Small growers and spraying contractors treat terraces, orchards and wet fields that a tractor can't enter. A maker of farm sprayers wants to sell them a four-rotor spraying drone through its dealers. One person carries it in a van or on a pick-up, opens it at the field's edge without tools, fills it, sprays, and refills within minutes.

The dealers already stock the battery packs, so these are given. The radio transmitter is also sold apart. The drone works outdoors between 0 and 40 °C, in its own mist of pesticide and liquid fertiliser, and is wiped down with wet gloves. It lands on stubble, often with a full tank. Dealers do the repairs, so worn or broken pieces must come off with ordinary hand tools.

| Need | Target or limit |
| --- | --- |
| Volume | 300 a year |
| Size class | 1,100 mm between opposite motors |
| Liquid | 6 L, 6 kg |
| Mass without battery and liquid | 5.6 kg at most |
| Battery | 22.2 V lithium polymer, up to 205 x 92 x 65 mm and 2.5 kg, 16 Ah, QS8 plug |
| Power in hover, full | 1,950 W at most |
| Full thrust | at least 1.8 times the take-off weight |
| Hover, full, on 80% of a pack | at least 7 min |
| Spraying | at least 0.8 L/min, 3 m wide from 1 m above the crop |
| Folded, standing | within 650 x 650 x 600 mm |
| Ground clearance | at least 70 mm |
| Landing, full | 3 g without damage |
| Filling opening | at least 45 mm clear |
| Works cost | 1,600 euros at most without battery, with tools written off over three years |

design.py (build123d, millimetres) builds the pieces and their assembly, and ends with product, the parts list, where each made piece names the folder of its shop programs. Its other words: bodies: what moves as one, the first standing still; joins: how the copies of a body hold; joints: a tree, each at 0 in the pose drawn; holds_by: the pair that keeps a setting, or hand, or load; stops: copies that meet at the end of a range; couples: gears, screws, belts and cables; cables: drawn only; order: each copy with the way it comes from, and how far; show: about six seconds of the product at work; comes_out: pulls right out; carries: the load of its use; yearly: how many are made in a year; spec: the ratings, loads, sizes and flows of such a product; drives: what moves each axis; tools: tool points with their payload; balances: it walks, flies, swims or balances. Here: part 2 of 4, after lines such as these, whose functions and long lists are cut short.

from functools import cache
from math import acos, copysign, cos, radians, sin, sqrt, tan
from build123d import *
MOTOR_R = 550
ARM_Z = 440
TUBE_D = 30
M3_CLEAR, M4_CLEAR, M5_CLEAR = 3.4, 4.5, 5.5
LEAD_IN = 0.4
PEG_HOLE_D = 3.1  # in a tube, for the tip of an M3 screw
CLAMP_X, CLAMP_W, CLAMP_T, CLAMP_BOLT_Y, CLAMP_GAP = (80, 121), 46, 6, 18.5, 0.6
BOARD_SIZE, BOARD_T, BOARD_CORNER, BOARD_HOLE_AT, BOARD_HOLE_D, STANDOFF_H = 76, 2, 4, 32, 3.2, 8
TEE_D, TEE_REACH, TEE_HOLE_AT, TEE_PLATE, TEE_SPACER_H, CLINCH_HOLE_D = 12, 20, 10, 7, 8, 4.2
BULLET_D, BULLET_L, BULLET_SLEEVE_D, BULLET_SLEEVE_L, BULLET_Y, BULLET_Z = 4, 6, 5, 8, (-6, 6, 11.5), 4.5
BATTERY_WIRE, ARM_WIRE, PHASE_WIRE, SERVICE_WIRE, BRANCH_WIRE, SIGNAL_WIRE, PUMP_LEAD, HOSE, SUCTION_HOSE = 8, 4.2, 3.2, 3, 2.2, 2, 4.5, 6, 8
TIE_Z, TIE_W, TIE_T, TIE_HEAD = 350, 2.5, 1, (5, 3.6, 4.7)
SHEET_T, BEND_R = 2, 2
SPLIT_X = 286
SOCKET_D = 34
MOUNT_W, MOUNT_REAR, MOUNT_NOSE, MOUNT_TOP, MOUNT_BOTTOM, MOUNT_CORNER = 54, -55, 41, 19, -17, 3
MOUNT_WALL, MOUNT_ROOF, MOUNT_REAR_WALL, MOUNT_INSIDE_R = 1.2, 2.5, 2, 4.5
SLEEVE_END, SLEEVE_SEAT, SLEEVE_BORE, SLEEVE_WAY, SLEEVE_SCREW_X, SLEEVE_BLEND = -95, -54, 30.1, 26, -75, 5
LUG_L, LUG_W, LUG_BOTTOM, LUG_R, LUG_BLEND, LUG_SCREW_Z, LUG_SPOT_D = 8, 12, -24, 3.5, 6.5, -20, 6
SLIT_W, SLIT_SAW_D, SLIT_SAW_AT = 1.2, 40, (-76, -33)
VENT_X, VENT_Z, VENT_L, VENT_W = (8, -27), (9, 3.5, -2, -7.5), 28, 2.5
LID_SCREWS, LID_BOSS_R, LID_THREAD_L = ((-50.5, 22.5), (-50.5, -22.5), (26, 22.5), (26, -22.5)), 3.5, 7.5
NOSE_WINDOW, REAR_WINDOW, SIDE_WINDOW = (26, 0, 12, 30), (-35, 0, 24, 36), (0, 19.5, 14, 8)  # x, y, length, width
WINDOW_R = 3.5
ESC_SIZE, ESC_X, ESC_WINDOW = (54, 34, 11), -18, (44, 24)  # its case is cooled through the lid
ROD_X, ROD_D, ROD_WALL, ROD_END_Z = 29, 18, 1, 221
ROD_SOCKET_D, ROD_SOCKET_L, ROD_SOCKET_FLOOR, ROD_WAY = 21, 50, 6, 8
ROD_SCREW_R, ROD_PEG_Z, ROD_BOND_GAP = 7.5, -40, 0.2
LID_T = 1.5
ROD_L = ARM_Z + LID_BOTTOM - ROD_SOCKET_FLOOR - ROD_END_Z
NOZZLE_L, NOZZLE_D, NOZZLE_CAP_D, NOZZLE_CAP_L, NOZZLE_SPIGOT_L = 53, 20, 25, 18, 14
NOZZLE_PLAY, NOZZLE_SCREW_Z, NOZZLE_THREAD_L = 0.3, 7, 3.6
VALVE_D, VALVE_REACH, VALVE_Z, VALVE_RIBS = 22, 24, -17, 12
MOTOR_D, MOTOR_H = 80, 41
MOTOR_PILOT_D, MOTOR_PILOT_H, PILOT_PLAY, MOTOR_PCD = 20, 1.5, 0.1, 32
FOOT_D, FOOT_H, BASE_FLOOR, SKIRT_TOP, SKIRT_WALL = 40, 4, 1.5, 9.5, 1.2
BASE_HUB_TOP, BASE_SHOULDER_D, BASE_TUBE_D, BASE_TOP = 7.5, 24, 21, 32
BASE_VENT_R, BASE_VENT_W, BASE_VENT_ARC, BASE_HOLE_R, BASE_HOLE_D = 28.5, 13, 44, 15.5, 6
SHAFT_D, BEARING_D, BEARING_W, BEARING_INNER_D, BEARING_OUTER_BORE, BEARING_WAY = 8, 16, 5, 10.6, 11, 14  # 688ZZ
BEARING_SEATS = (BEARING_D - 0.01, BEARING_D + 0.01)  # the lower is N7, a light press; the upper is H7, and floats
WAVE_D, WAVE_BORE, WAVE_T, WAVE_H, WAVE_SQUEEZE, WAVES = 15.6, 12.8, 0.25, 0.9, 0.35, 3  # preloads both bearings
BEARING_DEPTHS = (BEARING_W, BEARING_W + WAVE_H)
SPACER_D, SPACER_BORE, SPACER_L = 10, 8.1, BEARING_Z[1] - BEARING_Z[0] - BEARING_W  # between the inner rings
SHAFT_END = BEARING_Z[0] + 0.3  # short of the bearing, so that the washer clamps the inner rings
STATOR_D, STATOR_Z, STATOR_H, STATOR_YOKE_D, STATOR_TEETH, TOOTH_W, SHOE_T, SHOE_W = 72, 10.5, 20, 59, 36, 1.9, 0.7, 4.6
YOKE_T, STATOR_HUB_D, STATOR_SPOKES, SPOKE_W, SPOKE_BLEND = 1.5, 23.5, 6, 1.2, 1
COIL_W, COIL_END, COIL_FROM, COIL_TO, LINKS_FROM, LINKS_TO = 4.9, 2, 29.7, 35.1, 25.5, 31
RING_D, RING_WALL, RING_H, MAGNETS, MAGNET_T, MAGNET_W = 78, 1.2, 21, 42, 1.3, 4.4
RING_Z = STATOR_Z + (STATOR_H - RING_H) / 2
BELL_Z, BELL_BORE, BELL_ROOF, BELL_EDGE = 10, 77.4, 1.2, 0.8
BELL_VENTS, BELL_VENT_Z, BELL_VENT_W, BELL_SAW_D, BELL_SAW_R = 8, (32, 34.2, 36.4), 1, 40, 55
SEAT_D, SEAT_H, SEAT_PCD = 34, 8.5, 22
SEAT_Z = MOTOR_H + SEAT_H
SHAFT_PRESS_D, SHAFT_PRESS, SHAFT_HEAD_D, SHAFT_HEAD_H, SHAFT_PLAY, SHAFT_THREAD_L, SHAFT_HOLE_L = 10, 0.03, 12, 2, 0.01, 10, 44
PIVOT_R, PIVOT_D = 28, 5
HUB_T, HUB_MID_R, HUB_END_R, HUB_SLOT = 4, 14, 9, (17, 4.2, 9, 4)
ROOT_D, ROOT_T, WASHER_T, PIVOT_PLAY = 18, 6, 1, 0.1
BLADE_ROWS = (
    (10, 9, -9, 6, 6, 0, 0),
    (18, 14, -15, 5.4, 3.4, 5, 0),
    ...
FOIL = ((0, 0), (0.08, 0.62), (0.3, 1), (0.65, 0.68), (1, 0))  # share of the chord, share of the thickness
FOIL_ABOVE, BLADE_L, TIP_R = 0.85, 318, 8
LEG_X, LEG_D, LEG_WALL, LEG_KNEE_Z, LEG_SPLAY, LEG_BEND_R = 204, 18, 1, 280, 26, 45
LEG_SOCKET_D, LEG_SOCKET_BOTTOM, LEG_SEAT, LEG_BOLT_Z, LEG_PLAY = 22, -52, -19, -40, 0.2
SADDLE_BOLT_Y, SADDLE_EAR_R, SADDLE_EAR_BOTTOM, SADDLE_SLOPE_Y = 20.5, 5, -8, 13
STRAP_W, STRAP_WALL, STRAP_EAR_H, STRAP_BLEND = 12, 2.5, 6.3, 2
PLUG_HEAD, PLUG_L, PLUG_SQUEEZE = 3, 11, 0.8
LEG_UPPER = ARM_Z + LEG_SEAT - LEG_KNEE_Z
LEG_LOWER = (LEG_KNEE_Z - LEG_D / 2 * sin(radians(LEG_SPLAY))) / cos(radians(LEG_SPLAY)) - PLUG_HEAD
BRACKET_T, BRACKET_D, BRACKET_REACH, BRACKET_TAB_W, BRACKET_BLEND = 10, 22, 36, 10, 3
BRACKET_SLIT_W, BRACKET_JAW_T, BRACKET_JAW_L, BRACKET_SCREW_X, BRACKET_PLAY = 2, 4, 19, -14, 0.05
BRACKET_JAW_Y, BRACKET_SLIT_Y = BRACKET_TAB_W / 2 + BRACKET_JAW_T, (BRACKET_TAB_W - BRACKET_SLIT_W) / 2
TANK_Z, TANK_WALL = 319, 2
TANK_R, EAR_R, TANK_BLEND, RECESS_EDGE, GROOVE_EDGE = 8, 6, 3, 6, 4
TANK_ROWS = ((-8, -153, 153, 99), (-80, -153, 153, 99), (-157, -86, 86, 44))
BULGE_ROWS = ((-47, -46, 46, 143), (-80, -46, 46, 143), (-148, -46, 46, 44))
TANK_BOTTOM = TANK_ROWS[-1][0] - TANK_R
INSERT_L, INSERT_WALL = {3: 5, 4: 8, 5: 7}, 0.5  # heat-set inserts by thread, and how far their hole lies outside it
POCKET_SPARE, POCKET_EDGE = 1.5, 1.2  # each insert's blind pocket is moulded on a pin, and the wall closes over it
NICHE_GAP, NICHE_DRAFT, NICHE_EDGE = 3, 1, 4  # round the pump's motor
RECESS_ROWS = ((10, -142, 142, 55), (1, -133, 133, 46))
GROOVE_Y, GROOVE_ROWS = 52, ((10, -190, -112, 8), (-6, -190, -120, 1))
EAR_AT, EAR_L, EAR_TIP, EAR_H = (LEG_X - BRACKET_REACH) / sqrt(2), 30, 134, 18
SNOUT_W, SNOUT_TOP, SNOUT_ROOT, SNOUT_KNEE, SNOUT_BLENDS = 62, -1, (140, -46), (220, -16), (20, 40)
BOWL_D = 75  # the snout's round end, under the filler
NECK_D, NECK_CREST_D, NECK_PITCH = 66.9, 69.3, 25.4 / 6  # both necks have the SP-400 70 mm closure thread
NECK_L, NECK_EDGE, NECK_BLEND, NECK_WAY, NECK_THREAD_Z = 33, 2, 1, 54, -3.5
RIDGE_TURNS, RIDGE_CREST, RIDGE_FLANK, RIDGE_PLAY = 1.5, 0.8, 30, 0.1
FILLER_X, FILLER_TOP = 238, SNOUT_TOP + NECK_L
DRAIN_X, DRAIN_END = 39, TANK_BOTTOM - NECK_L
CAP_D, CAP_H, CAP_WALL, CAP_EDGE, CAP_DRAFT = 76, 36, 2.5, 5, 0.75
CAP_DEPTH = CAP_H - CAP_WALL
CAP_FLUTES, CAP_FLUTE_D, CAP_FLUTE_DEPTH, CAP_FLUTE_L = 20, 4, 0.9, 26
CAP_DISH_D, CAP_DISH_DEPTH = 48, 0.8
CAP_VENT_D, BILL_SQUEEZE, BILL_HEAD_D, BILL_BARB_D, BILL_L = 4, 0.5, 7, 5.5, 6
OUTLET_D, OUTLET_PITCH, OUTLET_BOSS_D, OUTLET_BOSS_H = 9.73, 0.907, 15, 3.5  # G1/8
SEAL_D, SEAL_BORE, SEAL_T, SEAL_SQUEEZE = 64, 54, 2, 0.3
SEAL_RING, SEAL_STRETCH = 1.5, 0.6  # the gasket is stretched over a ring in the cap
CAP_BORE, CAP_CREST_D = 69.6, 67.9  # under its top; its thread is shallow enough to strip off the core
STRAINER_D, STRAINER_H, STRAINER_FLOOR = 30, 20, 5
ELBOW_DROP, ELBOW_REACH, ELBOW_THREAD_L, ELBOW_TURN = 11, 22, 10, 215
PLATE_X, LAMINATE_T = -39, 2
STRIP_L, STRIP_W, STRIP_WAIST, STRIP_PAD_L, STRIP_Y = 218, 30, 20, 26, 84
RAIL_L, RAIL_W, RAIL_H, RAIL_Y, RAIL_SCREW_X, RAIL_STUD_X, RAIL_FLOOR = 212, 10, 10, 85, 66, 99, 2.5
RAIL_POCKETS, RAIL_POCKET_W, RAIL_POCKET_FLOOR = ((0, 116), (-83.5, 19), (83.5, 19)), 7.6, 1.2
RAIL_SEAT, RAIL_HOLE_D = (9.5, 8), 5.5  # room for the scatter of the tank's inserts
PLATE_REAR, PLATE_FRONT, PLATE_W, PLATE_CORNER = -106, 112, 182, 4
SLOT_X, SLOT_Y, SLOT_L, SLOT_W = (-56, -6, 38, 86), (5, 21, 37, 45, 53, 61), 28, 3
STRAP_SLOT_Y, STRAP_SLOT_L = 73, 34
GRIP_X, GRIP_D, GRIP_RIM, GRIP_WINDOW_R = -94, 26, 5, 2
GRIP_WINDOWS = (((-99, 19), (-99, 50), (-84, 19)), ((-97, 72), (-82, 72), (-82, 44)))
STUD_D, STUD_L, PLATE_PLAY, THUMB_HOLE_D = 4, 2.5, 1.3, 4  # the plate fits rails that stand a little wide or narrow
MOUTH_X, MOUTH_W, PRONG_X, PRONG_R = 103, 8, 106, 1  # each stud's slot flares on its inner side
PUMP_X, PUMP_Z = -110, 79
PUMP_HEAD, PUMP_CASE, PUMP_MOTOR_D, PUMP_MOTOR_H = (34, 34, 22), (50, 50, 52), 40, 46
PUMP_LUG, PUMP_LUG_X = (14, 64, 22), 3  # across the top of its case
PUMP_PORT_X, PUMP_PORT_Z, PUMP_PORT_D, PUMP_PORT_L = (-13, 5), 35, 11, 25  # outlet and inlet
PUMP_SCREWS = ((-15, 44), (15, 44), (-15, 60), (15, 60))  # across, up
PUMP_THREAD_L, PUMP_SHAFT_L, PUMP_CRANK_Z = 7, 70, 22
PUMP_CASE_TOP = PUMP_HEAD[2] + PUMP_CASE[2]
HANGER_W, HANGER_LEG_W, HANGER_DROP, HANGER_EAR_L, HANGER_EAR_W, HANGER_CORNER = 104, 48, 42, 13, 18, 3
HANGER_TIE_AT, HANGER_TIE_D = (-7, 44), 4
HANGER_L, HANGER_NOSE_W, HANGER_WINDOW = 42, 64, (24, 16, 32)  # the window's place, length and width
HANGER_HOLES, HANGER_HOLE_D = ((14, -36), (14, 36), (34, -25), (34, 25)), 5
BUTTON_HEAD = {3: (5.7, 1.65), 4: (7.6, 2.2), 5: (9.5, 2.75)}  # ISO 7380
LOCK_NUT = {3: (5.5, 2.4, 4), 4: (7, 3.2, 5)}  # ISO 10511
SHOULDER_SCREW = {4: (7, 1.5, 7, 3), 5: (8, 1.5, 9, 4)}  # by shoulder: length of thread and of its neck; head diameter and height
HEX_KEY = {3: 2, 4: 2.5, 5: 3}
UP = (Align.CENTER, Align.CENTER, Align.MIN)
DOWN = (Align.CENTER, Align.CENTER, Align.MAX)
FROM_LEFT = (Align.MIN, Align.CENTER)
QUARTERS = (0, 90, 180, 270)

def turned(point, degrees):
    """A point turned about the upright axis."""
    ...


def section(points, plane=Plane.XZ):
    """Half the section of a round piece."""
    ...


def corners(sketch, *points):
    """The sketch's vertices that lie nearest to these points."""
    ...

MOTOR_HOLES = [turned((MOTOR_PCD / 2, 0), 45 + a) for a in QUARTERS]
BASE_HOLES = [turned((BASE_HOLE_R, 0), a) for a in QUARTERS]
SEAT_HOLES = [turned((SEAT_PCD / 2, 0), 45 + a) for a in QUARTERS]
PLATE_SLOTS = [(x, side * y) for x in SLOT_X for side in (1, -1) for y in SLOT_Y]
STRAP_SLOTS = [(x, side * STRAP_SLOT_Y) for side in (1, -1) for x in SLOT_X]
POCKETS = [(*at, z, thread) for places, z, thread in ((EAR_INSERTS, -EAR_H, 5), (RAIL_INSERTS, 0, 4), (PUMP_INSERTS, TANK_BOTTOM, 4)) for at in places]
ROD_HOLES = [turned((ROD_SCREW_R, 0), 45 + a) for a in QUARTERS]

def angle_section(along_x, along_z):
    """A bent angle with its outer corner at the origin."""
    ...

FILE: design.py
def mount_plan(inset=0, rear=0):
    """The mount's box from above: straight sides and a round nose."""
    with BuildSketch() as plan:
        Circle(MOUNT_NOSE - inset)
        Rectangle(4 * MOUNT_NOSE, MOUNT_W, align=(Align.MAX, Align.CENTER))
        with Locations((MOUNT_REAR + rear, 0)):
            Rectangle(4 * MOUNT_NOSE, MOUNT_W - 2 * inset, align=FROM_LEFT, mode=Mode.INTERSECT)
    return plan.sketch


def mount_outline():
    with BuildSketch() as outline:
        add(mount_plan())
        fillet(outline.vertices().filter_by(lambda v: abs(v.X) > 20 and abs(v.Y) > 20), MOUNT_CORNER)
    return outline.sketch


def mount_room():
    """The pocket for the speed controller; its corners are cut off to leave bosses for the lid's screws."""
    half = MOUNT_W / 2 - MOUNT_WALL
    (rear_x, y), (front_x, _) = LID_SCREWS[0], LID_SCREWS[2]
    with BuildSketch() as room:
        add(mount_plan(MOUNT_WALL, MOUNT_REAR_WALL))
        with Locations((rear_x - 10, y + 10), (rear_x - 10, -y - 10), (front_x + 10, y + 10), (front_x + 10, -y - 10)):
            RectangleRounded(20 + 2 * LID_BOSS_R, 20 + 2 * LID_BOSS_R, LID_BOSS_R, mode=Mode.SUBTRACT)
        offset(amount=-MOUNT_INSIDE_R)
        offset(amount=MOUNT_INSIDE_R)
    return room.sketch


def sleeve_section():
    with BuildSketch(Plane.YZ.offset(MOUNT_REAR)) as sleeve:
        Circle(SOCKET_D / 2)
        Rectangle(LUG_W, -LUG_BOTTOM, align=(Align.CENTER, Align.MAX))
        fillet(corners(sleeve, (-LUG_W / 2, -SOCKET_D / 2), (LUG_W / 2, -SOCKET_D / 2)), LUG_BLEND)
    return sleeve.sketch


def blended_sleeve():
    """The sleeve and its lug, blended into the box's rear wall."""
    with BuildPart() as sleeve:
        with Locations((MOUNT_REAR, 0)):
            Box(MOUNT_REAR_WALL, 2 * MOUNT_W, 2 * MOUNT_W, align=(Align.MIN, Align.CENTER, Align.CENTER))
        extrude(sleeve_section(), SLEEVE_END - MOUNT_REAR)
        fillet(sleeve.faces().filter_by(Axis.X).sort_by(Axis.X)[1].inner_wires()[0].edges(), SLEEVE_BLEND)
        with BuildSketch(Plane.XZ) as side:
            lug_end = SLEEVE_END + LUG_L
            Polygon((SLEEVE_END, MOUNT_TOP), (SLEEVE_END, LUG_BOTTOM), (lug_end, LUG_BOTTOM), (lug_end, MOUNT_BOTTOM), (MOUNT_REAR, MOUNT_BOTTOM), (MOUNT_REAR, MOUNT_TOP), align=None)
            fillet(side.vertices().group_by(Axis.Y)[0], LUG_R)
        extrude(amount=MOUNT_W, both=True, mode=Mode.INTERSECT)
    return sleeve.part


MOUNT_WINDOWS = [NOSE_WINDOW, REAR_WINDOW, SIDE_WINDOW, (SIDE_WINDOW[0], -SIDE_WINDOW[1], *SIDE_WINDOW[2:])]


def make_motor_mount():
    with BuildPart() as mount:
        with BuildSketch(Plane.XY.offset(MOUNT_BOTTOM)):
            add(mount_outline())
        extrude(amount=MOUNT_TOP - MOUNT_BOTTOM)
        add(blended_sleeve())
        with BuildSketch(Plane.XY.offset(MOUNT_BOTTOM)):
            add(mount_room())
        extrude(amount=MOUNT_TOP - MOUNT_ROOF - MOUNT_BOTTOM, mode=Mode.SUBTRACT)
        with Locations(*[(x, y, MOUNT_BOTTOM) for x, y in LID_SCREWS]):
            Cylinder(1.5, LID_THREAD_L, align=UP, mode=Mode.SUBTRACT)
            Cylinder(1.25, LID_THREAD_L + 2, align=UP, mode=Mode.SUBTRACT)
        with BuildSketch(Plane.XY.offset(MOUNT_TOP)):
            Circle((MOTOR_PILOT_D + PILOT_PLAY) / 2)
            with Locations(*MOTOR_HOLES):
                Circle(M4_CLEAR / 2)
            for x, y, length, width in MOUNT_WINDOWS:
                with Locations((x, y)):
                    RectangleRounded(length, width, WINDOW_R)
        extrude(amount=-MOUNT_ROOF, mode=Mode.SUBTRACT)
        with Locations(Plane.YZ.offset(SLEEVE_END)):
            Cylinder(SLEEVE_BORE / 2, SLEEVE_SEAT - SLEEVE_END, align=UP, mode=Mode.SUBTRACT)
            Cylinder(SLEEVE_WAY / 2, MOUNT_REAR + 2 * MOUNT_REAR_WALL - SLEEVE_END, align=UP, mode=Mode.SUBTRACT)
            Cone(SLEEVE_BORE / 2 + LEAD_IN, SLEEVE_BORE / 2 - LEAD_IN, 2 * LEAD_IN, align=UP, mode=Mode.SUBTRACT)
        with BuildSketch(Plane.XZ):
            with Locations(*[(x, z) for x in VENT_X for z in VENT_Z]):
                SlotOverall(VENT_L, VENT_W)
        extrude(amount=MOUNT_W, both=True, mode=Mode.SUBTRACT)
        with BuildSketch(Plane.XZ):
            with Locations(SLIT_SAW_AT):
                Circle(SLIT_SAW_D / 2)
                Rectangle(SLIT_SAW_D, SLIT_SAW_D, align=(Align.MAX, Align.CENTER))
        extrude(amount=SLIT_W / 2, both=True, mode=Mode.SUBTRACT)
        with Locations(Location((SLEEVE_END + LUG_L / 2, 0, LUG_SCREW_Z), (-90, 0, 0))):
            Cylinder(1.5, MOUNT_W, mode=Mode.SUBTRACT)
            Cylinder(M3_CLEAR / 2, MOUNT_W, align=UP, mode=Mode.SUBTRACT)
            with Locations((0, 0, LUG_W / 2)):
                Cylinder(LUG_SPOT_D / 2, MOUNT_W, align=UP, mode=Mode.SUBTRACT)
        with Locations(Location((SLEEVE_SCREW_X, 0, 0), (-90, 0, 0))):
            Cylinder(1.5, MOUNT_W, align=UP, mode=Mode.SUBTRACT)
    return mount.part


def make_mount_lid():
    with BuildPart() as lid:
        with BuildSketch():
            add(mount_outline())
            with Locations(*LID_SCREWS):
                Circle(M3_CLEAR / 2, mode=Mode.SUBTRACT)
            with Locations((ESC_X, 0)):
                RectangleRounded(*ESC_WINDOW, WINDOW_R, mode=Mode.SUBTRACT)
            with Locations((ROD_X, 0)):
                Circle(ROD_WAY / 2, mode=Mode.SUBTRACT)
                with Locations(*ROD_HOLES):  # one pair clocks a drop rod; the others drain the mount
                    Circle(M3_CLEAR / 2, mode=Mode.SUBTRACT)
        extrude(amount=LID_T)
    return lid.part


def make_speed_controller():
    length, width, height = ESC_SIZE
    with BuildPart() as case:
        with BuildSketch():
            RectangleRounded(length, width, 3)
        extrude(amount=height)
        with Locations((0, 0, height)):
            with GridLocations(0, 4, 1, 7):
                Box(length, 2, 4, mode=Mode.SUBTRACT)
        with Locations(*[Location((length / 2, y, BULLET_Z), (0, 90, 0)) for y in BULLET_Y]):
            Cylinder(BULLET_D / 2, BULLET_L, align=DOWN, mode=Mode.SUBTRACT)
    return case.part


ROD_SOCKET_OUTSIDE = [(ROD_SOCKET_D / 2, 0), (ROD_SOCKET_D / 2, -ROD_SOCKET_L + LEAD_IN), (ROD_SOCKET_D / 2 - LEAD_IN, -ROD_SOCKET_L)]
ROD_SEAT_R = (ROD_D + ROD_BOND_GAP) / 2
ROD_SOCKET_INSIDE = [(ROD_SEAT_R + LEAD_IN, -ROD_SOCKET_L), (ROD_SEAT_R, -ROD_SOCKET_L + LEAD_IN), (ROD_SEAT_R, -ROD_SOCKET_FLOOR), (ROD_WAY / 2, -ROD_SOCKET_FLOOR)]
ROD_PEG = Location((0, 0, ROD_PEG_Z), (0, 90, 0))


def make_rod_socket():
    with BuildPart() as socket:
        revolve(section([(ROD_WAY / 2, -2 * LEAD_IN), (ROD_WAY / 2 + 2 * LEAD_IN, 0), *ROD_SOCKET_OUTSIDE, *ROD_SOCKET_INSIDE]), Axis.Z)
        with PolarLocations(ROD_SCREW_R, 2):
            Cylinder(1.5, ROD_SOCKET_FLOOR, align=DOWN, mode=Mode.SUBTRACT)
        with Locations(ROD_PEG):
            Cylinder(1.5, ROD_SOCKET_D, align=UP, mode=Mode.SUBTRACT)
    return socket.part


SPIGOT_R = ROD_D / 2 - ROD_WALL - NOZZLE_PLAY / 2
NOZZLE_SCREW = Location((0, 0, NOZZLE_SCREW_Z), (0, 90, 0))


def make_drop_rod():
    with BuildPart() as rod:
        Cylinder(ROD_D / 2, ROD_L, align=UP)
        Hole(ROD_D / 2 - ROD_WALL)
        with Locations(NOZZLE_SCREW):
            Cylinder(M3_CLEAR / 2, ROD_D, align=UP, mode=Mode.SUBTRACT)
        with Locations(Pos(0, 0, ROD_L + ROD_SOCKET_FLOOR) * ROD_PEG):
            Cylinder(PEG_HOLE_D / 2, ROD_D, align=UP, mode=Mode.SUBTRACT)
    return rod.part


def make_nozzle():
    """Nozzle body with a push-in inlet, a diaphragm valve at its side, and a flat-fan tip in a bayonet cap."""
    cap_top = -NOZZLE_L + NOZZLE_CAP_L + 2
    with BuildPart() as nozzle:
        Cylinder(SPIGOT_R, NOZZLE_SPIGOT_L, align=UP)
        chamfer(nozzle.edges().group_by(Axis.Z)[-1], 0.8)
        with Locations(NOZZLE_SCREW * Pos(0, 0, SPIGOT_R)):
            Cylinder(1.5, NOZZLE_THREAD_L, align=DOWN, mode=Mode.SUBTRACT)
        Cylinder(NOZZLE_CAP_D / 2 - 0.5, 4, align=DOWN)
        Cylinder(NOZZLE_D / 2, -cap_top, align=DOWN)
        with Locations((0, 0, cap_top)):
            Cylinder(NOZZLE_CAP_D / 2, 2 * NOZZLE_CAP_L / 3, align=DOWN)
            Cylinder(NOZZLE_CAP_D / 2 - 1, NOZZLE_CAP_L, align=DOWN)
        fillet(nozzle.edges().group_by(Axis.Z)[0], 3)
        with Locations((0, 0, -NOZZLE_L)):
            Cylinder(5, 2, align=UP)
            Box(1.6, 12, 2.4, mode=Mode.SUBTRACT)
        with Locations((0, 0, cap_top - 7)):
            with PolarLocations(NOZZLE_CAP_D / 2 - 0.5, 2, 90):
                Box(4, 5, 10)
        with Locations(Plane.YZ.shift_origin((0, 0, VALVE_Z))):
            Cylinder(VALVE_D / 2 - 3, VALVE_REACH, align=UP)
            with Locations((0, 0, VALVE_REACH)):
                Cylinder(VALVE_D / 2, 11, align=DOWN)
        chamfer(nozzle.faces().sort_by(Axis.X)[-1].edges(), 1.5)
        with Locations(Plane.YZ.shift_origin((0, 0, VALVE_Z)).offset(VALVE_REACH - 2)), PolarLocations(VALVE_D / 2, VALVE_RIBS):
            Box(1.6, 1.6, 8, align=DOWN)
        with Locations((0, 0, NOZZLE_SPIGOT_L)):
            Cylinder(3.05, NOZZLE_SPIGOT_L, align=DOWN, mode=Mode.SUBTRACT)
        Cylinder(2, NOZZLE_L - 4, align=DOWN, mode=Mode.SUBTRACT)
        Hole(0.5)
    return nozzle.part


# Motors


# Turned outlines as (radius, z)
BASE_LOWER = [(MOTOR_PILOT_D / 2 - LEAD_IN, -MOTOR_PILOT_H), (MOTOR_PILOT_D / 2, -MOTOR_PILOT_H + LEAD_IN), (MOTOR_PILOT_D / 2, 0), (FOOT_D / 2, 0), (FOOT_D / 2, FOOT_H),
              (MOTOR_D / 2 - BELL_EDGE, FOOT_H), (MOTOR_D / 2, FOOT_H + BELL_EDGE), (MOTOR_D / 2, SKIRT_TOP)]
BASE_UPPER = [(BASE_TUBE_D / 2 - LEAD_IN, BASE_TOP), (BASE_TUBE_D / 2, BASE_TOP - LEAD_IN), (BASE_TUBE_D / 2, STATOR_Z), (BASE_SHOULDER_D / 2, STATOR_Z)]


def base_vents():
    with BuildSketch() as vents:
        for a in QUARTERS:
            SlotArc(Edge.make_circle(BASE_VENT_R, start_angle=a - BASE_VENT_ARC / 2, end_angle=a + BASE_VENT_ARC / 2), BASE_VENT_W)
    return vents.sketch


def make_motor_base():
    recess = [(MOTOR_D / 2 - SKIRT_WALL, SKIRT_TOP), (MOTOR_D / 2 - SKIRT_WALL, FOOT_H + BASE_FLOOR), (FOOT_D / 2, FOOT_H + BASE_FLOOR), (FOOT_D / 2, BASE_HUB_TOP), (BASE_SHOULDER_D / 2, BASE_HUB_TOP)]
    with BuildPart() as base:
        revolve(section([(BEARING_WAY / 2, -MOTOR_PILOT_H), *BASE_LOWER, *recess, *BASE_UPPER[::-1], (BEARING_WAY / 2, BASE_TOP)]), Axis.Z)
        for end, seat, depth in zip((Location((0, 0, -MOTOR_PILOT_H)), Location((0, 0, BASE_TOP), (180, 0, 0))), BEARING_SEATS, BEARING_DEPTHS):
            with Locations(end):
                Cylinder(seat / 2, depth, align=UP, mode=Mode.SUBTRACT)
                Cone(seat / 2 + LEAD_IN, seat / 2 - LEAD_IN, 2 * LEAD_IN, align=UP, mode=Mode.SUBTRACT)
        with BuildSketch():
            add(base_vents())
            with Locations(*MOTOR_HOLES):
                Circle(2)
            with Locations(*BASE_HOLES):
                Circle(BASE_HOLE_D / 2)
        extrude(amount=BASE_HUB_TOP, mode=Mode.SUBTRACT)
    return base.part


BELL_OUTSIDE = [(SEAT_D / 2 - LEAD_IN, SEAT_Z), (SEAT_D / 2, SEAT_Z - LEAD_IN), (SEAT_D / 2, MOTOR_H), (MOTOR_D / 2 - BELL_EDGE, MOTOR_H), (MOTOR_D / 2, MOTOR_H - BELL_EDGE), (MOTOR_D / 2, BELL_Z)]
BELL_INSIDE = [(RING_D / 2 + 0.3, BELL_Z), (RING_D / 2, BELL_Z + 0.3), (RING_D / 2, RING_Z + RING_H), (BELL_BORE / 2, RING_Z + RING_H), (BELL_BORE / 2, MOTOR_H - BELL_ROOF), (SHAFT_PRESS_D / 2, MOTOR_H - BELL_ROOF)]


def make_motor_bell():
    with BuildPart() as bell:
        revolve(section([(SHAFT_PRESS_D / 2, SEAT_Z), *BELL_OUTSIDE, *BELL_INSIDE]), Axis.Z)
        with Locations(*[(0, 0, z) for z in BELL_VENT_Z]), PolarLocations(BELL_SAW_R, BELL_VENTS):
            Cylinder(BELL_SAW_D / 2, BELL_VENT_W, mode=Mode.SUBTRACT)
        with Locations(*SEAT_HOLES):
            Hole(1.5)
    return bell.part


JOURNAL_R, PRESS_R = (SHAFT_D - SHAFT_PLAY) / 2, (SHAFT_PRESS_D + SHAFT_PRESS) / 2
SHAFT_OUTSIDE = [(JOURNAL_R - LEAD_IN, SHAFT_END), (JOURNAL_R, SHAFT_END + LEAD_IN), (JOURNAL_R, BASE_TOP), (PRESS_R - 0.2, BASE_TOP), (PRESS_R, BASE_TOP + 0.8), (PRESS_R, SEAT_Z),
                 (SHAFT_HEAD_D / 2 - 0.03, SEAT_Z), (SHAFT_HEAD_D / 2 - 0.03, SEAT_Z + SHAFT_HEAD_H)]


def make_motor_shaft():
    with BuildPart() as shaft:
        revolve(section([(0, SHAFT_END), *SHAFT_OUTSIDE, (0, SEAT_Z + SHAFT_HEAD_H)]), Axis.Z)
        chamfer(shaft.edges().group_by(Axis.Z)[-1], 0.3)
        with Locations((0, 0, SHAFT_END)):
            Cylinder(2.5, SHAFT_THREAD_L, align=UP, mode=Mode.SUBTRACT)
            Cylinder(2.1, SHAFT_HOLE_L, align=UP, mode=Mode.SUBTRACT)
    return shaft.part


def make_bearing_spacer():
    with BuildPart() as spacer:
        Cylinder(SPACER_D / 2, SPACER_L, align=UP)
        Hole(SPACER_BORE / 2)
    return spacer.part


def make_wave_washer():
    rise = WAVE_H + WAVE_SQUEEZE - WAVE_T
    with BuildPart() as wave:
        for n, share in enumerate((0, 0.15, 0.85, 1, 0.85, 0.15, 0)):
            with BuildSketch(Plane.XZ.rotated((0, 0, n * 60 / WAVES))):
                with Locations((WAVE_BORE / 2, share * rise)):
                    Rectangle((WAVE_D - WAVE_BORE) / 2, WAVE_T, align=Align.MIN)
        loft(ruled=True)
    with BuildPart() as washer:
        with PolarLocations(0, WAVES):
            add(wave.part)
    return washer.part

def make_stator_core():
    """Its thin yoke stands on spokes, and cooling air passes between them."""
    with BuildPart() as core:
        with BuildSketch():
            Circle(STATOR_D / 2)
            Circle(STATOR_D / 2 - SHOE_T, mode=Mode.SUBTRACT)
            with PolarLocations(STATOR_D / 2, STATOR_TEETH):
                Rectangle(4 * SHOE_T, SHOE_W, mode=Mode.INTERSECT)
            with PolarLocations((STATOR_YOKE_D - SHOE_T) / 2, STATOR_TEETH):
                Rectangle((STATOR_D - STATOR_YOKE_D) / 2, TOOTH_W, align=FROM_LEFT)
            Circle(STATOR_YOKE_D / 2)
            Circle((BASE_TUBE_D + 0.04) / 2, mode=Mode.SUBTRACT)
        extrude(amount=STATOR_H)
        with BuildSketch() as windows:
            Circle(STATOR_YOKE_D / 2 - YOKE_T)
            Circle(STATOR_HUB_D / 2, mode=Mode.SUBTRACT)
            with PolarLocations(0, STATOR_SPOKES):
                Rectangle(STATOR_YOKE_D / 2, SPOKE_W, align=FROM_LEFT, mode=Mode.SUBTRACT)
            fillet(windows.vertices(), SPOKE_BLEND)
        extrude(amount=STATOR_H, mode=Mode.SUBTRACT)
    return core.part


def make_stator_winding():
    with BuildPart() as coil:
        with BuildSketch(Plane.YZ.offset(COIL_FROM)):
            with Locations((0, STATOR_H / 2)):
                SlotOverall(STATOR_H + 2 * COIL_END, COIL_W, rotation=90)
                Rectangle(TOOTH_W, STATOR_H, mode=Mode.SUBTRACT)
        extrude(amount=COIL_TO - COIL_FROM)
    with BuildPart() as winding:
        with PolarLocations(0, STATOR_TEETH):
            add(coil.part)
        with BuildSketch(Plane.XY.offset(-COIL_END - 0.5)):  # the phase links
            Circle(LINKS_TO)
            Circle(LINKS_FROM, mode=Mode.SUBTRACT)
        extrude(amount=1.5)
    return winding.part


def make_magnet_ring():
    with BuildPart() as ring:
        with BuildSketch():
            Circle((RING_D - 0.05) / 2)
            Circle(RING_D / 2 - RING_WALL, mode=Mode.SUBTRACT)
            with PolarLocations(RING_D / 2 - RING_WALL - MAGNET_T, MAGNETS):
                Rectangle(MAGNET_T + RING_WALL / 2, MAGNET_W, align=FROM_LEFT)
        extrude(amount=RING_H)
    return ring.part


def make_ring(bore, outside, height):
    """A bearing ring, washer, spacer or insert."""
    with BuildPart() as ring:
        Cylinder(outside / 2, height, align=UP)
        Hole(bore / 2)
    return ring.part


# Propellers


def make_hub_plate():
    x, y, length, width = HUB_SLOT
    with BuildPart() as plate:
        extrude(belt_outline(HUB_MID_R, HUB_END_R, PIVOT_R), HUB_T)
        with BuildSketch():
            Circle(SHAFT_HEAD_D / 2)
            with GridLocations(2 * PIVOT_R, 0, 2, 1):
                Circle(PIVOT_D / 2)
            with Locations(*SEAT_HOLES):
                Circle(M3_CLEAR / 2)
            with GridLocations(2 * x, 2 * y, 2, 2):
                SlotOverall(length, width)
        extrude(amount=HUB_T, mode=Mode.SUBTRACT)
    return plate.part


def belt_outline(middle, end, reach, ways=(0, 180)):
    """The outline of a belt round a middle circle and a smaller one in each of these directions."""
    lean = (middle - end) / reach
    across = sqrt(1 - lean**2)
    with BuildSketch() as outline:
        for a in ways:
            flanks = [(middle * lean, -middle * across), (reach + end * lean, -end * across), (reach + end * lean, end * across), (middle * lean, middle * across)]
            Polygon(*[turned(p, a) for p in flanks], align=None)
            with Locations(turned((reach, 0), a)):
                Circle(end)
        Circle(middle)
    return outline.sketch


def chord_height(y, lead, trail, pitch, rise):
    return rise + (y - (lead + trail) / 2) * tan(radians(pitch))


def foil(x, lead, trail, thick, land, pitch, rise):
    """The blade's section at x, with a narrow land at both edges."""
    spots = [(lead + (trail - lead) * along, (thick - land) * share) for along, share in FOIL]
    upper = [(y, chord_height(y, lead, trail, pitch, rise) + land / 2 + FOIL_ABOVE * bulge) for y, bulge in spots]
    lower = [(y, chord_height(y, lead, trail, pitch, rise) - land / 2 - (1 - FOIL_ABOVE) * bulge) for y, bulge in spots]
    with BuildSketch(Plane.YZ.offset(x)) as outline:
        with BuildLine():
            Spline(*upper)
            Line(upper[-1], lower[-1])
            Spline(*lower[::-1])
            Line(lower[0], upper[0])
        make_face()
    return outline.sketch


@cache
def make_blade_ccw():
    """Its leading edge is straight, and its trailing edge sweeps out behind the root."""
    length, lead, trail = BLADE_L, *BLADE_ROWS[-1][1:3]
    with BuildPart() as blade:
        loft([foil(*row) for row in BLADE_ROWS])
        with BuildSketch():
            with Locations((length, (lead + trail) / 2)):
                Rectangle(2 * TIP_R, 2 * (lead - trail))
                RectangleRounded(4 * TIP_R, lead - trail + 4, TIP_R, align=(Align.MAX, Align.CENTER), mode=Mode.SUBTRACT)
        extrude(amount=ROOT_D, both=True, mode=Mode.SUBTRACT)
        with BuildSketch():
            Circle(ROOT_D / 2)
            Rectangle(BLADE_ROWS[0][0], ROOT_D, align=FROM_LEFT)
            Circle((PIVOT_D + PIVOT_PLAY) / 2, mode=Mode.SUBTRACT)
        extrude(amount=ROOT_T / 2, both=True)
    return blade.part


def make_blade_cw():
    """Two of the four rotors turn the other way, so that their torques cancel."""
    with BuildPart() as blade:
        add(mirror(make_blade_ccw(), Plane.XZ, mode=Mode.PRIVATE))
    return blade.part


# Legs


def saddle_outline():
    return belt_outline(LEG_SOCKET_D / 2, SADDLE_EAR_R, SADDLE_BOLT_Y, (90, 270))


def make_leg_socket():
    reach = SADDLE_BOLT_Y + SADDLE_EAR_R
    with BuildPart() as socket:
        with BuildSketch(Plane.XY.offset(LEG_SEAT)):
            add(saddle_outline())
        extrude(amount=-LEG_SEAT - CLAMP_GAP / 2)
        with BuildSketch(Plane.YZ):
            Circle(TUBE_D / 2)
            for side in (1, -1):
                Polygon((side * SADDLE_SLOPE_Y, LEG_SEAT), (side * reach, LEG_SEAT), (side * reach, SADDLE_EAR_BOTTOM), align=None)
        extrude(amount=LEG_SOCKET_D, both=True, mode=Mode.SUBTRACT)
        with Locations((0, 0, LEG_SOCKET_BOTTOM)):
            Cylinder(LEG_SOCKET_D / 2, LEG_SEAT - LEG_SOCKET_BOTTOM, align=UP)
            Cylinder((LEG_D + LEG_PLAY) / 2, LEG_SEAT - LEG_SOCKET_BOTTOM, align=UP, mode=Mode.SUBTRACT)
            Cone((LEG_D + LEG_PLAY) / 2 + LEAD_IN, (LEG_D + LEG_PLAY) / 2 - LEAD_IN, 2 * LEAD_IN, align=UP, mode=Mode.SUBTRACT)
        with Locations((0, -SADDLE_BOLT_Y), (0, 0), (0, SADDLE_BOLT_Y)):
            Hole(1.5)
        with Locations(Location((0, 0, LEG_BOLT_Z), (90, 0, 0))):
            Hole(M3_CLEAR / 2)
    return socket.part


def make_leg_strap():
    """The tube runs along z and the strap lies on +y."""
    reach = SADDLE_BOLT_Y + SADDLE_EAR_R - 1
    with BuildPart() as strap:
        with BuildSketch() as outline:
            Circle(TUBE_D / 2 + STRAP_WALL)
            Rectangle(2 * reach, 2 * STRAP_EAR_H)
            with Locations((0, CLAMP_GAP / 2)):
                Rectangle(2 * reach, TUBE_D, align=(Align.CENTER, Align.MIN), mode=Mode.INTERSECT)
            fillet(corners(outline, (-TUBE_D / 2, STRAP_EAR_H), (TUBE_D / 2, STRAP_EAR_H)), STRAP_BLEND)
            Circle(TUBE_D / 2, mode=Mode.SUBTRACT)
        extrude(amount=STRAP_W / 2, both=True)
        with Locations(Plane.XZ):
            Hole(1.5)
            with Locations((-SADDLE_BOLT_Y, 0), (SADDLE_BOLT_Y, 0)):
                Hole(M3_CLEAR / 2)
    return strap.part


FOOT_WAY = Vector(sin(radians(LEG_SPLAY)), 0, -cos(radians(LEG_SPLAY)))
FOOT_AT = Vector(0, 0, -LEG_UPPER) + FOOT_WAY * LEG_LOWER


def make_leg():
    with BuildPart() as leg:
        with BuildLine(Plane.XZ) as path:
            FilletPolyline((0, 0), (0, -LEG_UPPER), (FOOT_AT.X, FOOT_AT.Z), radius=LEG_BEND_R)
        with BuildSketch():
            Circle(LEG_D / 2)
            Circle(LEG_D / 2 - LEG_WALL, mode=Mode.SUBTRACT)
        sweep(path=path.wire())
        with Locations(Location((0, 0, LEG_BOLT_Z - LEG_SEAT), (90, 0, 0))):
            Cylinder(M3_CLEAR / 2, 2 * LEG_D, mode=Mode.SUBTRACT)
    return leg.part


def make_foot_plug():
    with BuildPart() as plug:
        Cylinder(LEG_D / 2, PLUG_HEAD, align=UP)
        Cylinder(LEG_D / 2 - LEG_WALL + PLUG_SQUEEZE / 2, PLUG_L, align=DOWN)
        chamfer(plug.edges().group_by(Axis.Z)[0], 0.8)
        Cylinder(LEG_D / 2 - LEG_WALL - 2, PLUG_L, align=DOWN, mode=Mode.SUBTRACT)
    return plug.part


LEAD_ON_LEG, HOSE_ON_LEG = (LEG_D + PUMP_LEAD) / 2 + 0.05, (LEG_D + HOSE) / 2 + 0.05


def make_cable_tie():
    """It holds the pump's lead and the delivery hose on either side of the near leg"""
    with BuildPart() as tie:
        with BuildSketch():
            for more, mode in ((TIE_T, Mode.ADD), (0, Mode.SUBTRACT)):
                for d, reach, way in ((PUMP_LEAD, LEAD_ON_LEG, 0), (HOSE, HOSE_ON_LEG, 180)):
                    add(belt_outline(LEG_D / 2 + more, d / 2 + 0.05 + more, reach, (way,)), mode=mode)
        extrude(amount=TIE_W / 2, both=True)
        with Locations((0, LEG_D / 2 + TIE_T / 2)):
            Box(*TIE_HEAD, align=(Align.CENTER, Align.MIN, Align.CENTER))
    return tie.part


def bracket_outline():
    with BuildSketch() as outline:
        Circle(BRACKET_D / 2)
        with Locations((-BRACKET_REACH / 2, 0)):
            SlotCenterToCenter(BRACKET_REACH, BRACKET_TAB_W)
        Rectangle(BRACKET_JAW_L, BRACKET_JAW_Y, align=(Align.MAX, Align.MIN))
        fillet(corners(outline, (-BRACKET_D / 2, -BRACKET_TAB_W / 2), (-BRACKET_D / 3, BRACKET_JAW_Y)), BRACKET_BLEND)
    return outline.sketch


BRACKET_SLIT = [(0, BRACKET_SLIT_Y), *[(-BRACKET_JAW_L - BRACKET_SLIT_W / 2, y) for y in (BRACKET_SLIT_Y, BRACKET_JAW_Y + BRACKET_SLIT_W)]]


def make_tank_bracket():
    """A slit ring on the leg; its long jaw carries one ear of the tank."""
    with BuildPart() as bracket:
        with BuildSketch():
            add(bracket_outline())
            Circle((LEG_D + BRACKET_PLAY) / 2, mode=Mode.SUBTRACT)
            with Locations((-BRACKET_REACH, 0)):
                Circle(M5_CLEAR / 2, mode=Mode.SUBTRACT)
            for start, end in zip(BRACKET_SLIT, BRACKET_SLIT[1:]):
                SlotCenterPoint((Vector(start) + Vector(end)) / 2, end, BRACKET_SLIT_W, mode=Mode.SUBTRACT)
        extrude(amount=BRACKET_T)
        with Locations(Location((BRACKET_SCREW_X, BRACKET_SLIT_Y, BRACKET_T / 2), (-90, 0, 0))):
            Cylinder(1.5, BRACKET_D, mode=Mode.SUBTRACT)
            Cylinder(M3_CLEAR / 2, BRACKET_D, align=UP, mode=Mode.SUBTRACT)
    return bracket.part


# Tank


def cushion(rows, radius, y=0):
    """A solid with flat faces through rows (z, x0, x1, half width or one at each end), grown by its edge radius."""
    with BuildPart() as solid:
        for z, x0, x1, *halves in rows:
            with BuildSketch(Plane.XY.offset(z)):
                Polygon((x0, y - halves[0]), (x1, y - halves[-1]), (x1, y + halves[-1]), (x0, y + halves[0]), align=None)
        loft(ruled=True)
        offset(amount=radius, kind=Kind.ARC)
    return solid.part


def round_ended(x, y, z0, z1, radius, edge):
    with BuildPart() as solid:
        with Locations((x, y, z0)):
            Cylinder(radius, z1 - z0, align=UP)
        fillet(solid.edges().filter_by(GeomType.CIRCLE), edge)
    return solid.part


def snout(inset):
    """It runs from the tank's front to the bowl under the filler, and drains back."""
    (root, low), far = SNOUT_ROOT, FILLER_X + BOWL_D
    with BuildPart() as solid:
        with BuildSketch(Plane.XY.offset(SNOUT_TOP - inset)) as plan:
            with Locations((FILLER_X, 0)):
                Circle(BOWL_D / 2 - inset)
                Rectangle(FILLER_X - root, SNOUT_W - 2 * inset, align=(Align.MAX, Align.CENTER))
            fillet(plan.vertices().filter_by(lambda v: root + 1 < v.X < FILLER_X), SNOUT_BLENDS[0] + inset)
        extrude(amount=1.5 * low)
        with BuildSketch(Plane.XZ) as under:
            Polygon(SNOUT_ROOT, SNOUT_KNEE, (far, SNOUT_KNEE[1]), (far, 2 * low), (root, 2 * low), align=None)
            fillet(corners(under, SNOUT_KNEE), SNOUT_BLENDS[1])
            offset(amount=inset)
        extrude(amount=BOWL_D, both=True, mode=Mode.SUBTRACT)
        walls = solid.faces().filter_by(lambda face: abs(face.normal_at().Z) < 0.01)
        fillet([edge for wall in walls for edge in wall.edges() if edge.center().X > root + 1 and abs(edge.tangent_at().Z) < 0.9], EAR_R - inset)
    return solid.part


def pump_niche(inset):
    """The pump's motor stands up into the hopper's rear slope."""
    top, width = PUMP_Z + PUMP_CASE_TOP + PUMP_MOTOR_H + NICHE_GAP + inset - TANK_Z, PUMP_MOTOR_D + 2 * (NICHE_GAP + inset)
    with BuildPart() as niche:
        with BuildSketch(Plane.XY.offset(top)):
            SlotCenterPoint((PUMP_X - PUMP_MOTOR_D / 2, 0), (PUMP_X, 0), width)
        extrude(amount=DRAIN_END - top, taper=-NICHE_DRAFT)
        fillet(niche.edges().group_by(Axis.Z)[-1], NICHE_EDGE + inset)
    return niche.part


def ridge(crest_d, root_d, z):
    """A moulded right-hand thread that winds down from z; its foot lies a little inside the wall that carries it."""
    crest, foot = crest_d / 2, root_d / 2 + copysign(RIDGE_CREST / 2, root_d - crest_d)
    half = RIDGE_CREST / 2 + abs(foot - crest) * tan(radians(RIDGE_FLANK))
    with BuildPart() as half_turn:
        with BuildLine() as path:
            Helix(NECK_PITCH, NECK_PITCH / 2, crest)
        with BuildSketch(Plane.XZ):
            Polygon((foot, -half), (crest, -RIDGE_CREST / 2), (crest, RIDGE_CREST / 2), (foot, half), align=None)
        sweep(path=path.wire(), is_frenet=True)
    return [Pos(0, 0, z - n * NECK_PITCH / 2) * Rot(0, 0, 90 - 180 * n) * half_turn.part for n in range(1, round(2 * RIDGE_TURNS) + 1)]


NECKS = [Pos(FILLER_X, 0, FILLER_TOP), Pos(DRAIN_X, 0, DRAIN_END) * Rot(180, 0, 0)]


@cache
def tank_form(inset):
    """The tank as a solid, so far inside its skin. Both necks are moulded shut, with their threads."""
    ear = EAR_L / 2 - EAR_R
    lumps = [
        cushion(BULGE_ROWS, TANK_R - inset),
        *[cushion([(z, x - ear, x + ear, EAR_TIP - EAR_R) for z in (SNOUT_TOP - EAR_R, EAR_R - EAR_H)], EAR_R - inset) for x in (-EAR_AT, EAR_AT)],
        snout(inset),
    ]
    hollows = [(pump_niche(inset), RECESS_EDGE), (cushion(RECESS_ROWS, EAR_R + inset), RECESS_EDGE), *[(cushion(GROOVE_ROWS, EAR_R + inset, y), GROOVE_EDGE) for y in (-GROOVE_Y, GROOVE_Y)]]
    neck = round_ended(0, 0, -NECK_L - EAR_R - NECK_EDGE, -inset, NECK_D / 2 - inset, NECK_EDGE - inset / 2)
    thread = [] if inset else [place * turn for place in NECKS for turn in ridge(NECK_CREST_D, NECK_D, NECK_THREAD_Z)]
    with BuildPart() as form:
        add(cushion(TANK_ROWS, TANK_R - inset))
        for lump in lumps:
            add(lump)
            fillet(form.edges(Select.NEW), TANK_BLEND + inset)
        for hollow, edge in hollows:
            add(hollow, mode=Mode.SUBTRACT)
            fillet(form.edges(Select.NEW), edge - inset)
        for place in NECKS:
            add(place * neck)
            fillet(form.edges(Select.NEW), NECK_BLEND + inset)
        for x, y, z, d in POCKETS:
            depth = INSERT_L[d] + POCKET_SPARE + inset
            add(round_ended(x, y, z - depth, z + depth, d / 2 + INSERT_WALL + inset, POCKET_EDGE + inset), mode=Mode.SUBTRACT)
            if inset:  # the melt rounds the foot of each pin
                fillet(form.edges(Select.NEW), POCKET_EDGE)
        for turn in thread:
            add(turn)
    return form.part


def make_tank():
    """It is filled with 6 L, and the room above is air."""
    with BuildPart() as tank:
        add(tank_form(0))
        add(tank_form(TANK_WALL), mode=Mode.SUBTRACT)
        with Locations(*NECKS):
            Cylinder(NECK_WAY / 2, 4 * TANK_WALL, mode=Mode.SUBTRACT)
    return tank.part


def screw_cap(boss=False):
    """A fluted cap, mouth down, with z = 0 on the inside of its top. Its thread bears under the neck's when the gasket is squeezed."""
    lean, ring = CAP_H * tan(radians(CAP_DRAFT)), (SEAL_BORE + SEAL_STRETCH) / 2
    under = RIDGE_CREST + (NECK_CREST_D - CAP_CREST_D) / 2 * tan(radians(RIDGE_FLANK)) + RIDGE_PLAY
    thread = ridge(CAP_CREST_D, CAP_BORE + lean, NECK_THREAD_Z + SEAL_SQUEEZE - SEAL_T - under)
    with BuildPart() as cap:
        with Locations((0, 0, -CAP_DEPTH)):
            Cone(CAP_D / 2, CAP_D / 2 - lean, CAP_H, align=UP)
        fillet(cap.edges().group_by(Axis.Z)[-1], CAP_EDGE)
        with BuildPart(mode=Mode.SUBTRACT) as bore:
            Cone(CAP_BORE / 2 + lean, CAP_BORE / 2, CAP_H, align=DOWN)
            fillet(bore.edges().group_by(Axis.Z)[-1], CAP_EDGE - CAP_WALL)
        with Locations((0, 0, CAP_WALL)):
            Cone(CAP_DISH_D / 2 - CAP_DISH_DEPTH, CAP_DISH_D / 2, CAP_DISH_DEPTH, align=DOWN, mode=Mode.SUBTRACT)
            with PolarLocations(CAP_D / 2 + CAP_FLUTE_D / 2 - CAP_FLUTE_DEPTH, CAP_FLUTES):
                Cone(CAP_FLUTE_D / 2, CAP_FLUTE_D / 2 + lean, CAP_FLUTE_L, align=DOWN, mode=Mode.SUBTRACT)
        revolve(section([(ring, 0), (ring, -SEAL_RING), (ring - SEAL_RING + LEAD_IN, -SEAL_RING), (ring - SEAL_RING, 0)]), Axis.Z)
        for turn in thread:
            add(turn)
        if boss:
            Cone(OUTLET_BOSS_D / 2 - 0.1, OUTLET_BOSS_D / 2, OUTLET_BOSS_H, align=DOWN)
    return cap.part


def make_filler_cap():
    with BuildPart() as cap:
        add(screw_cap())
        Hole(CAP_VENT_D / 2)
    return cap.part


def make_vent_valve():
    """A duckbill: it lets air in as the tank empties, and no liquid out."""
    neck, top = (CAP_VENT_D + BILL_SQUEEZE) / 2, CAP_WALL - CAP_DISH_DEPTH
    outside = [(BILL_HEAD_D / 2, CAP_WALL), (BILL_HEAD_D / 2, top), (neck, top), (neck, 0), (BILL_BARB_D / 2, 0), (1.6, -2), (1, -BILL_L)]
    with BuildPart() as valve:
        revolve(section([(1.1, CAP_WALL), *outside, (0, -BILL_L), (0, 0.4 - BILL_L), (1.1, -2)]), Axis.Z)
    return valve.part


def make_drain_cap():
    with BuildPart() as cap:
        add(screw_cap(boss=True))
        Hole(OUTLET_D / 2)
    return cap.part


def make_cap_gasket():
    with BuildPart() as gasket:
        Cylinder(SEAL_D / 2, SEAL_T, align=UP)
        Hole(SEAL_BORE / 2)
    return gasket.part


def make_strainer():
    with BuildPart() as basket:
        Cylinder(STRAINER_D / 2, STRAINER_H, align=UP)
        with Locations((0, 0, STRAINER_FLOOR)):
            Cylinder(STRAINER_D / 2 - 1, STRAINER_H - STRAINER_FLOOR - 1, align=UP, mode=Mode.SUBTRACT)
            with PolarLocations(STRAINER_D / 2, 12):
                Box(4, 1.5, STRAINER_H - STRAINER_FLOOR - 3, align=UP, mode=Mode.SUBTRACT)
        Cylinder(OUTLET_D / 2, STRAINER_FLOOR, align=UP, mode=Mode.SUBTRACT)
    return basket.part


def make_outlet_elbow():
    with BuildPart() as elbow:
        with BuildSketch():
            RegularPolygon(6.5, 6, major_radius=False)
        extrude(amount=4)
        Cylinder(OUTLET_D / 2, ELBOW_THREAD_L, align=DOWN)
        Cylinder(6, ELBOW_DROP + 6.5, align=UP)
        with Locations(Plane.YZ.shift_origin((0, 0, ELBOW_DROP))):
            Cylinder(5.6, ELBOW_REACH, align=UP)
            Cylinder(2.8, ELBOW_REACH, align=UP, mode=Mode.SUBTRACT)
            with Locations((0, 0, ELBOW_REACH)):
                Cylinder(4.05, 14, align=DOWN, mode=Mode.SUBTRACT)
        with Locations((0, 0, ELBOW_DROP + 3)):
            Cylinder(3, ELBOW_DROP + 3 + ELBOW_THREAD_L, align=DOWN, mode=Mode.SUBTRACT)
    return elbow.part


def make_tray_strip():
    with BuildPart() as strip:
        with BuildSketch() as outline:
            Rectangle(STRIP_L, STRIP_W)
            with Locations((0, STRIP_W / 2)):
                Rectangle(STRIP_L - 2 * STRIP_PAD_L, 2 * (STRIP_W - STRIP_WAIST), mode=Mode.SUBTRACT)
            fillet(outline.vertices(), PLATE_CORNER)
            with Locations((-RAIL_SCREW_X, STRIP_Y - RAIL_Y), (RAIL_SCREW_X, STRIP_Y - RAIL_Y)):
                Circle(RAIL_HOLE_D / 2, mode=Mode.SUBTRACT)
        extrude(amount=LAMINATE_T)
    return strip.part


def make_plate_rail():
    with BuildPart() as rail:
        Box(RAIL_L, RAIL_W, RAIL_H, align=UP)
        with BuildSketch(Plane.XY.offset(RAIL_POCKET_FLOOR)):
            for x, length in RAIL_POCKETS:
                with Locations((x, 0)):
                    SlotOverall(length, RAIL_POCKET_W)
        with BuildSketch(Plane.XY.offset(RAIL_FLOOR)):
            with GridLocations(2 * RAIL_SCREW_X, 0, 2, 1):
                SlotOverall(*RAIL_SEAT)
        extrude(amount=RAIL_H, mode=Mode.SUBTRACT)
        with GridLocations(2 * RAIL_SCREW_X, 0, 2, 1):
            Hole(RAIL_HOLE_D / 2)
        with GridLocations(2 * RAIL_STUD_X, 0, 2, 1):
            Hole(1.5)
    return rail.part


def make_battery_plate():
    """Its two front slots slide under the studs and stop on them; two thumb screws then hold its rear."""
    end, half = RAIL_STUD_X - STUD_D / 2, (STUD_D + PLATE_PLAY) / 2
    mouth = [(end, -half), (MOUTH_X, -half), (PLATE_FRONT, -MOUTH_W), (PLATE_FRONT, PLATE_W), (PRONG_X, PLATE_W), (PRONG_X, half), (end, half)]
    with BuildPart() as plate:
        with BuildSketch() as outline:
            with Locations((PLATE_REAR, 0)):
                Rectangle(PLATE_FRONT - PLATE_REAR, PLATE_W, align=FROM_LEFT)
            with Locations((GRIP_X, 0)):
                Circle(GRIP_D / 2 + GRIP_RIM)
            fillet(outline.vertices().filter_by(lambda v: abs(v.Y) > 1 and v.X < 0), PLATE_CORNER)
            for side in (1, -1):
                Polygon(*[(x, side * (RAIL_Y + y)) for x, y in mouth[::side]], align=None, mode=Mode.SUBTRACT)
            fillet(outline.vertices().filter_by(lambda v: v.X > end + 1), PRONG_R)
            fillet(outline.vertices().filter_by(lambda v: abs(v.X - end) < 0.01), STUD_D / 2)
            with Locations((GRIP_X, 0)):
                Circle(GRIP_D / 2, mode=Mode.SUBTRACT)
            for window in GRIP_WINDOWS:
                for side in (1, -1):
                    add(rounded_window([(x, side * y) for x, y in window]), mode=Mode.SUBTRACT)
            with Locations(*PLATE_SLOTS):
                SlotOverall(SLOT_L, SLOT_W, mode=Mode.SUBTRACT)
            with Locations(*STRAP_SLOTS):
                SlotOverall(STRAP_SLOT_L, SLOT_W, mode=Mode.SUBTRACT)
            with Locations((-RAIL_STUD_X, -RAIL_Y), (-RAIL_STUD_X, RAIL_Y)):
                SlotCenterToCenter(PLATE_PLAY, THUMB_HOLE_D, rotation=90, mode=Mode.SUBTRACT)
        extrude(amount=LAMINATE_T)
    return plate.part


def rounded_window(points):
    with BuildSketch() as window:
        with BuildLine():
            Polyline(*points, close=True)
        make_face()
        fillet(window.vertices(), GRIP_WINDOW_R)
    return window.sketch


def make_pump_hanger():
    """A plate under the tank's bottom, with an ear on each side of the pump and a leg for its case. Drawn with the leg upward; it hangs the other way up."""
    bend, half = BEND_R + SHEET_T, HANGER_W / 2
    side = [(bend, HANGER_LEG_W / 2), (bend, half - HANGER_EAR_W), (-HANGER_EAR_L, half - HANGER_EAR_W), (-HANGER_EAR_L, half), (HANGER_HOLES[0][0], half), (HANGER_L, HANGER_NOSE_W / 2)]
    with BuildPart() as hanger:
        extrude(angle_section(2 * bend, HANGER_DROP), HANGER_LEG_W / 2, both=True)
        fillet(hanger.edges().filter_by(Axis.X).group_by(Axis.Z)[-1], HANGER_CORNER)
        with BuildSketch() as plate:
            Polygon(*[(x, -y) for x, y in side], *side[::-1], align=None)
            fillet(plate.vertices().filter_by(lambda v: abs(v.Y) > HANGER_LEG_W / 2 + 1), HANGER_CORNER)
            with Locations((HANGER_WINDOW[0], 0)):
                RectangleRounded(*HANGER_WINDOW[1:], HANGER_CORNER, mode=Mode.SUBTRACT)
            with Locations(*HANGER_HOLES):
                Circle(HANGER_HOLE_D / 2, mode=Mode.SUBTRACT)
            with Locations((HANGER_TIE_AT[0], 0)), GridLocations(0, 2 * HANGER_TIE_AT[1], 1, 2):
                Circle(HANGER_TIE_D / 2, mode=Mode.SUBTRACT)
        extrude(amount=SHEET_T)
        with BuildSketch(Plane.YZ):
            with Locations(*[(y, TANK_Z + TANK_BOTTOM - PUMP_Z - z) for y, z in PUMP_SCREWS]):
                Circle(M3_CLEAR / 2)
        extrude(amount=SHEET_T, mode=Mode.SUBTRACT)
    return hanger.part


def make_pump_body():
    with BuildPart() as pump:
        with BuildSketch():
            RectangleRounded(*PUMP_HEAD[:2], 3)
        extrude(amount=PUMP_HEAD[2])
        Box(10, PUMP_HEAD[1], 12, mode=Mode.SUBTRACT)
        with BuildSketch(Plane.XY.offset(PUMP_HEAD[2])):
            RectangleRounded(*PUMP_CASE[:2], 3)
        extrude(amount=PUMP_CASE[2])
        with BuildSketch(Plane.XY.offset(PUMP_CASE_TOP)):
            with Locations((PUMP_LUG_X, 0)):
                RectangleRounded(*PUMP_LUG[:2], 3)
        extrude(amount=-PUMP_LUG[2])
        with Locations((0, 0, PUMP_CASE_TOP)):
            Cylinder(PUMP_MOTOR_D / 2, PUMP_MOTOR_H, align=UP)
        chamfer(pump.edges().group_by(Axis.Z)[-1], 1.5)
        for x, hose in zip(PUMP_PORT_X, (HOSE, SUCTION_HOSE)):
            with Locations(Location((x, 0, PUMP_PORT_Z), (90, 0, 0))):
                Cylinder(PUMP_PORT_D / 2, PUMP_CASE[1] / 2 + PUMP_PORT_L, align=UP)
                Cylinder(hose / 2 + 0.05, PUMP_CASE[1] / 2 + PUMP_PORT_L, align=UP, mode=Mode.SUBTRACT)
        with Locations((0, 0, PUMP_PORT_Z)):
            Cylinder(18, 10, mode=Mode.SUBTRACT)  # valve chamber
        with Locations((0, 0, PUMP_CASE_TOP)):
            Cylinder(15.3, PUMP_MOTOR_H - 4, align=UP, mode=Mode.SUBTRACT)
        with Locations((0, 0, PUMP_CASE_TOP + PUMP_MOTOR_H)):
            Cylinder(2.53, PUMP_SHAFT_L + 2, align=DOWN, mode=Mode.SUBTRACT)
        with Locations((0, 0, PUMP_CASE_TOP - PUMP_CRANK_Z)):
            Cylinder(11, 12, mode=Mode.SUBTRACT)  # crank chamber
        with Locations(*[Location((PUMP_CASE[0] / 2, y, z), (0, 90, 0)) for y, z in PUMP_SCREWS]):
            Cylinder(1.5, PUMP_THREAD_L, align=DOWN, mode=Mode.SUBTRACT)
    return pump.part


def make_pump_rotor():
    with BuildPart() as rotor:
        with Locations((0, 0, PUMP_CASE_TOP + 0.1)):
            Cylinder(15, PUMP_MOTOR_H - 4.2, align=UP)
        with Locations((0, 0, PUMP_CASE_TOP + PUMP_MOTOR_H - 1)):
            Cylinder(2.5, PUMP_SHAFT_L, align=DOWN)
        with Locations((1.5, 0, PUMP_CASE_TOP - PUMP_CRANK_Z)):
            Cylinder(8, 8)  # eccentric
    return rotor.part


# Standard fasteners


def make_screw(d, length, heads=BUTTON_HEAD):
    across, height = heads[d]
    with BuildPart() as screw:
        Cylinder(across / 2, height, align=UP)
        if heads is BUTTON_HEAD:
            fillet(screw.edges().group_by(Axis.Z)[-1], 0.8 * height)
        Cylinder(d / 2, length, align=DOWN)
        with BuildSketch(Plane.XY.offset(height)):
            RegularPolygon(HEX_KEY[d] / 2, 6, major_radius=False)
        extrude(amount=-0.6 * height, mode=Mode.SUBTRACT)
    return screw.part


def make_set_screw(length):
    with BuildPart() as screw:
        Cylinder(1.5, length, align=DOWN)
        chamfer(screw.edges().group_by(Axis.Z)[0], 0.35)
        with BuildSketch():
            RegularPolygon(0.75, 6, major_radius=False)
        extrude(amount=-1.2, mode=Mode.SUBTRACT)
    return screw.part


def make_shoulder_screw(d, length):
    thread_l, neck_l, head_d, head_h = SHOULDER_SCREW[d]
    with BuildPart() as screw:
        Cylinder(d / 2 - 0.01, length, align=UP)
        Cylinder(0.38 * (d - 1), neck_l, align=DOWN)
        with Locations((0, 0, -neck_l)):
            Cylinder((d - 1) / 2, thread_l - neck_l, align=DOWN)
        with Locations((0, 0, length)):
            Cylinder(head_d / 2, head_h, align=UP)
        chamfer(screw.edges().group_by(Axis.Z)[-1], 0.5)
        with BuildSketch(Plane.XY.offset(length + head_h)):
            RegularPolygon(HEX_KEY[d - 1] / 2, 6, major_radius=False)
        extrude(amount=-2, mode=Mode.SUBTRACT)
    return screw.part


def make_thumb_screw():
    with BuildPart() as screw:
        Cylinder(3, 5, align=UP)
        with Locations((0, 0, 5)):
            Cylinder(6, 2.5, align=UP)
        chamfer(screw.edges().group_by(Axis.Z)[-1], 0.4)
        Cylinder(1.5, 8, align=DOWN)
    return screw.part


def make_nut(d, flats, hex_h, height=None):
    with BuildPart() as nut:
        with BuildSketch():
            RegularPolygon(flats / 2, 6, major_radius=False)
        extrude(amount=hex_h)
        if height:
            Cylinder(flats / 2 - 0.2, height, align=UP)
        Hole(d / 2)
    return nut.part

def make_standoff():
    flats = LOCK_NUT[3][0]
    with BuildPart() as standoff:
        Cylinder(0.59 * flats, STANDOFF_H, align=UP)
        chamfer(standoff.edges().filter_by(GeomType.CIRCLE), 0.08 * flats)
        with BuildSketch():
            RegularPolygon(flats / 2, 6, major_radius=False, rotation=30)
        extrude(amount=STANDOFF_H, mode=Mode.INTERSECT)
        Hole(1.5)
    return standoff.part


def make_clinch_nut():
    with BuildPart() as nut:
        Cylinder(3.15, 1.5, align=UP)
        Cylinder(CLINCH_HOLE_D / 2, 0.9, align=DOWN)
        Hole(1.5)
    return nut.part


def make_insert(d):
    """A heat-set insert, at the size of its hole; the knurl that melts into the wall is left off"""
    with BuildPart() as insert:
        Cylinder(d / 2 + INSERT_WALL, INSERT_L[d], align=DOWN)
        Hole(d / 2)
    return insert.part


# Where the groups stand
ARMS = [Rot(0, 0, a) * Pos(0, 0, ARM_Z) for a in QUARTERS]
HINGES = [arm * Pos(SPLIT_X, 0) for arm in ARMS]
MOUNTS = [arm * Pos(MOTOR_R, 0) for arm in ARMS]
MOTORS = [mount * Pos(0, 0, MOUNT_TOP) for mount in MOUNTS]
HUBS = [motor * Pos(0, 0, SEAT_Z) * Rot(0, 0, 90) for motor in MOTORS]
PIVOTS = [hub * Rot(0, 0, a) * Pos(PIVOT_R, 0) for hub in HUBS for a in (0, 180)]
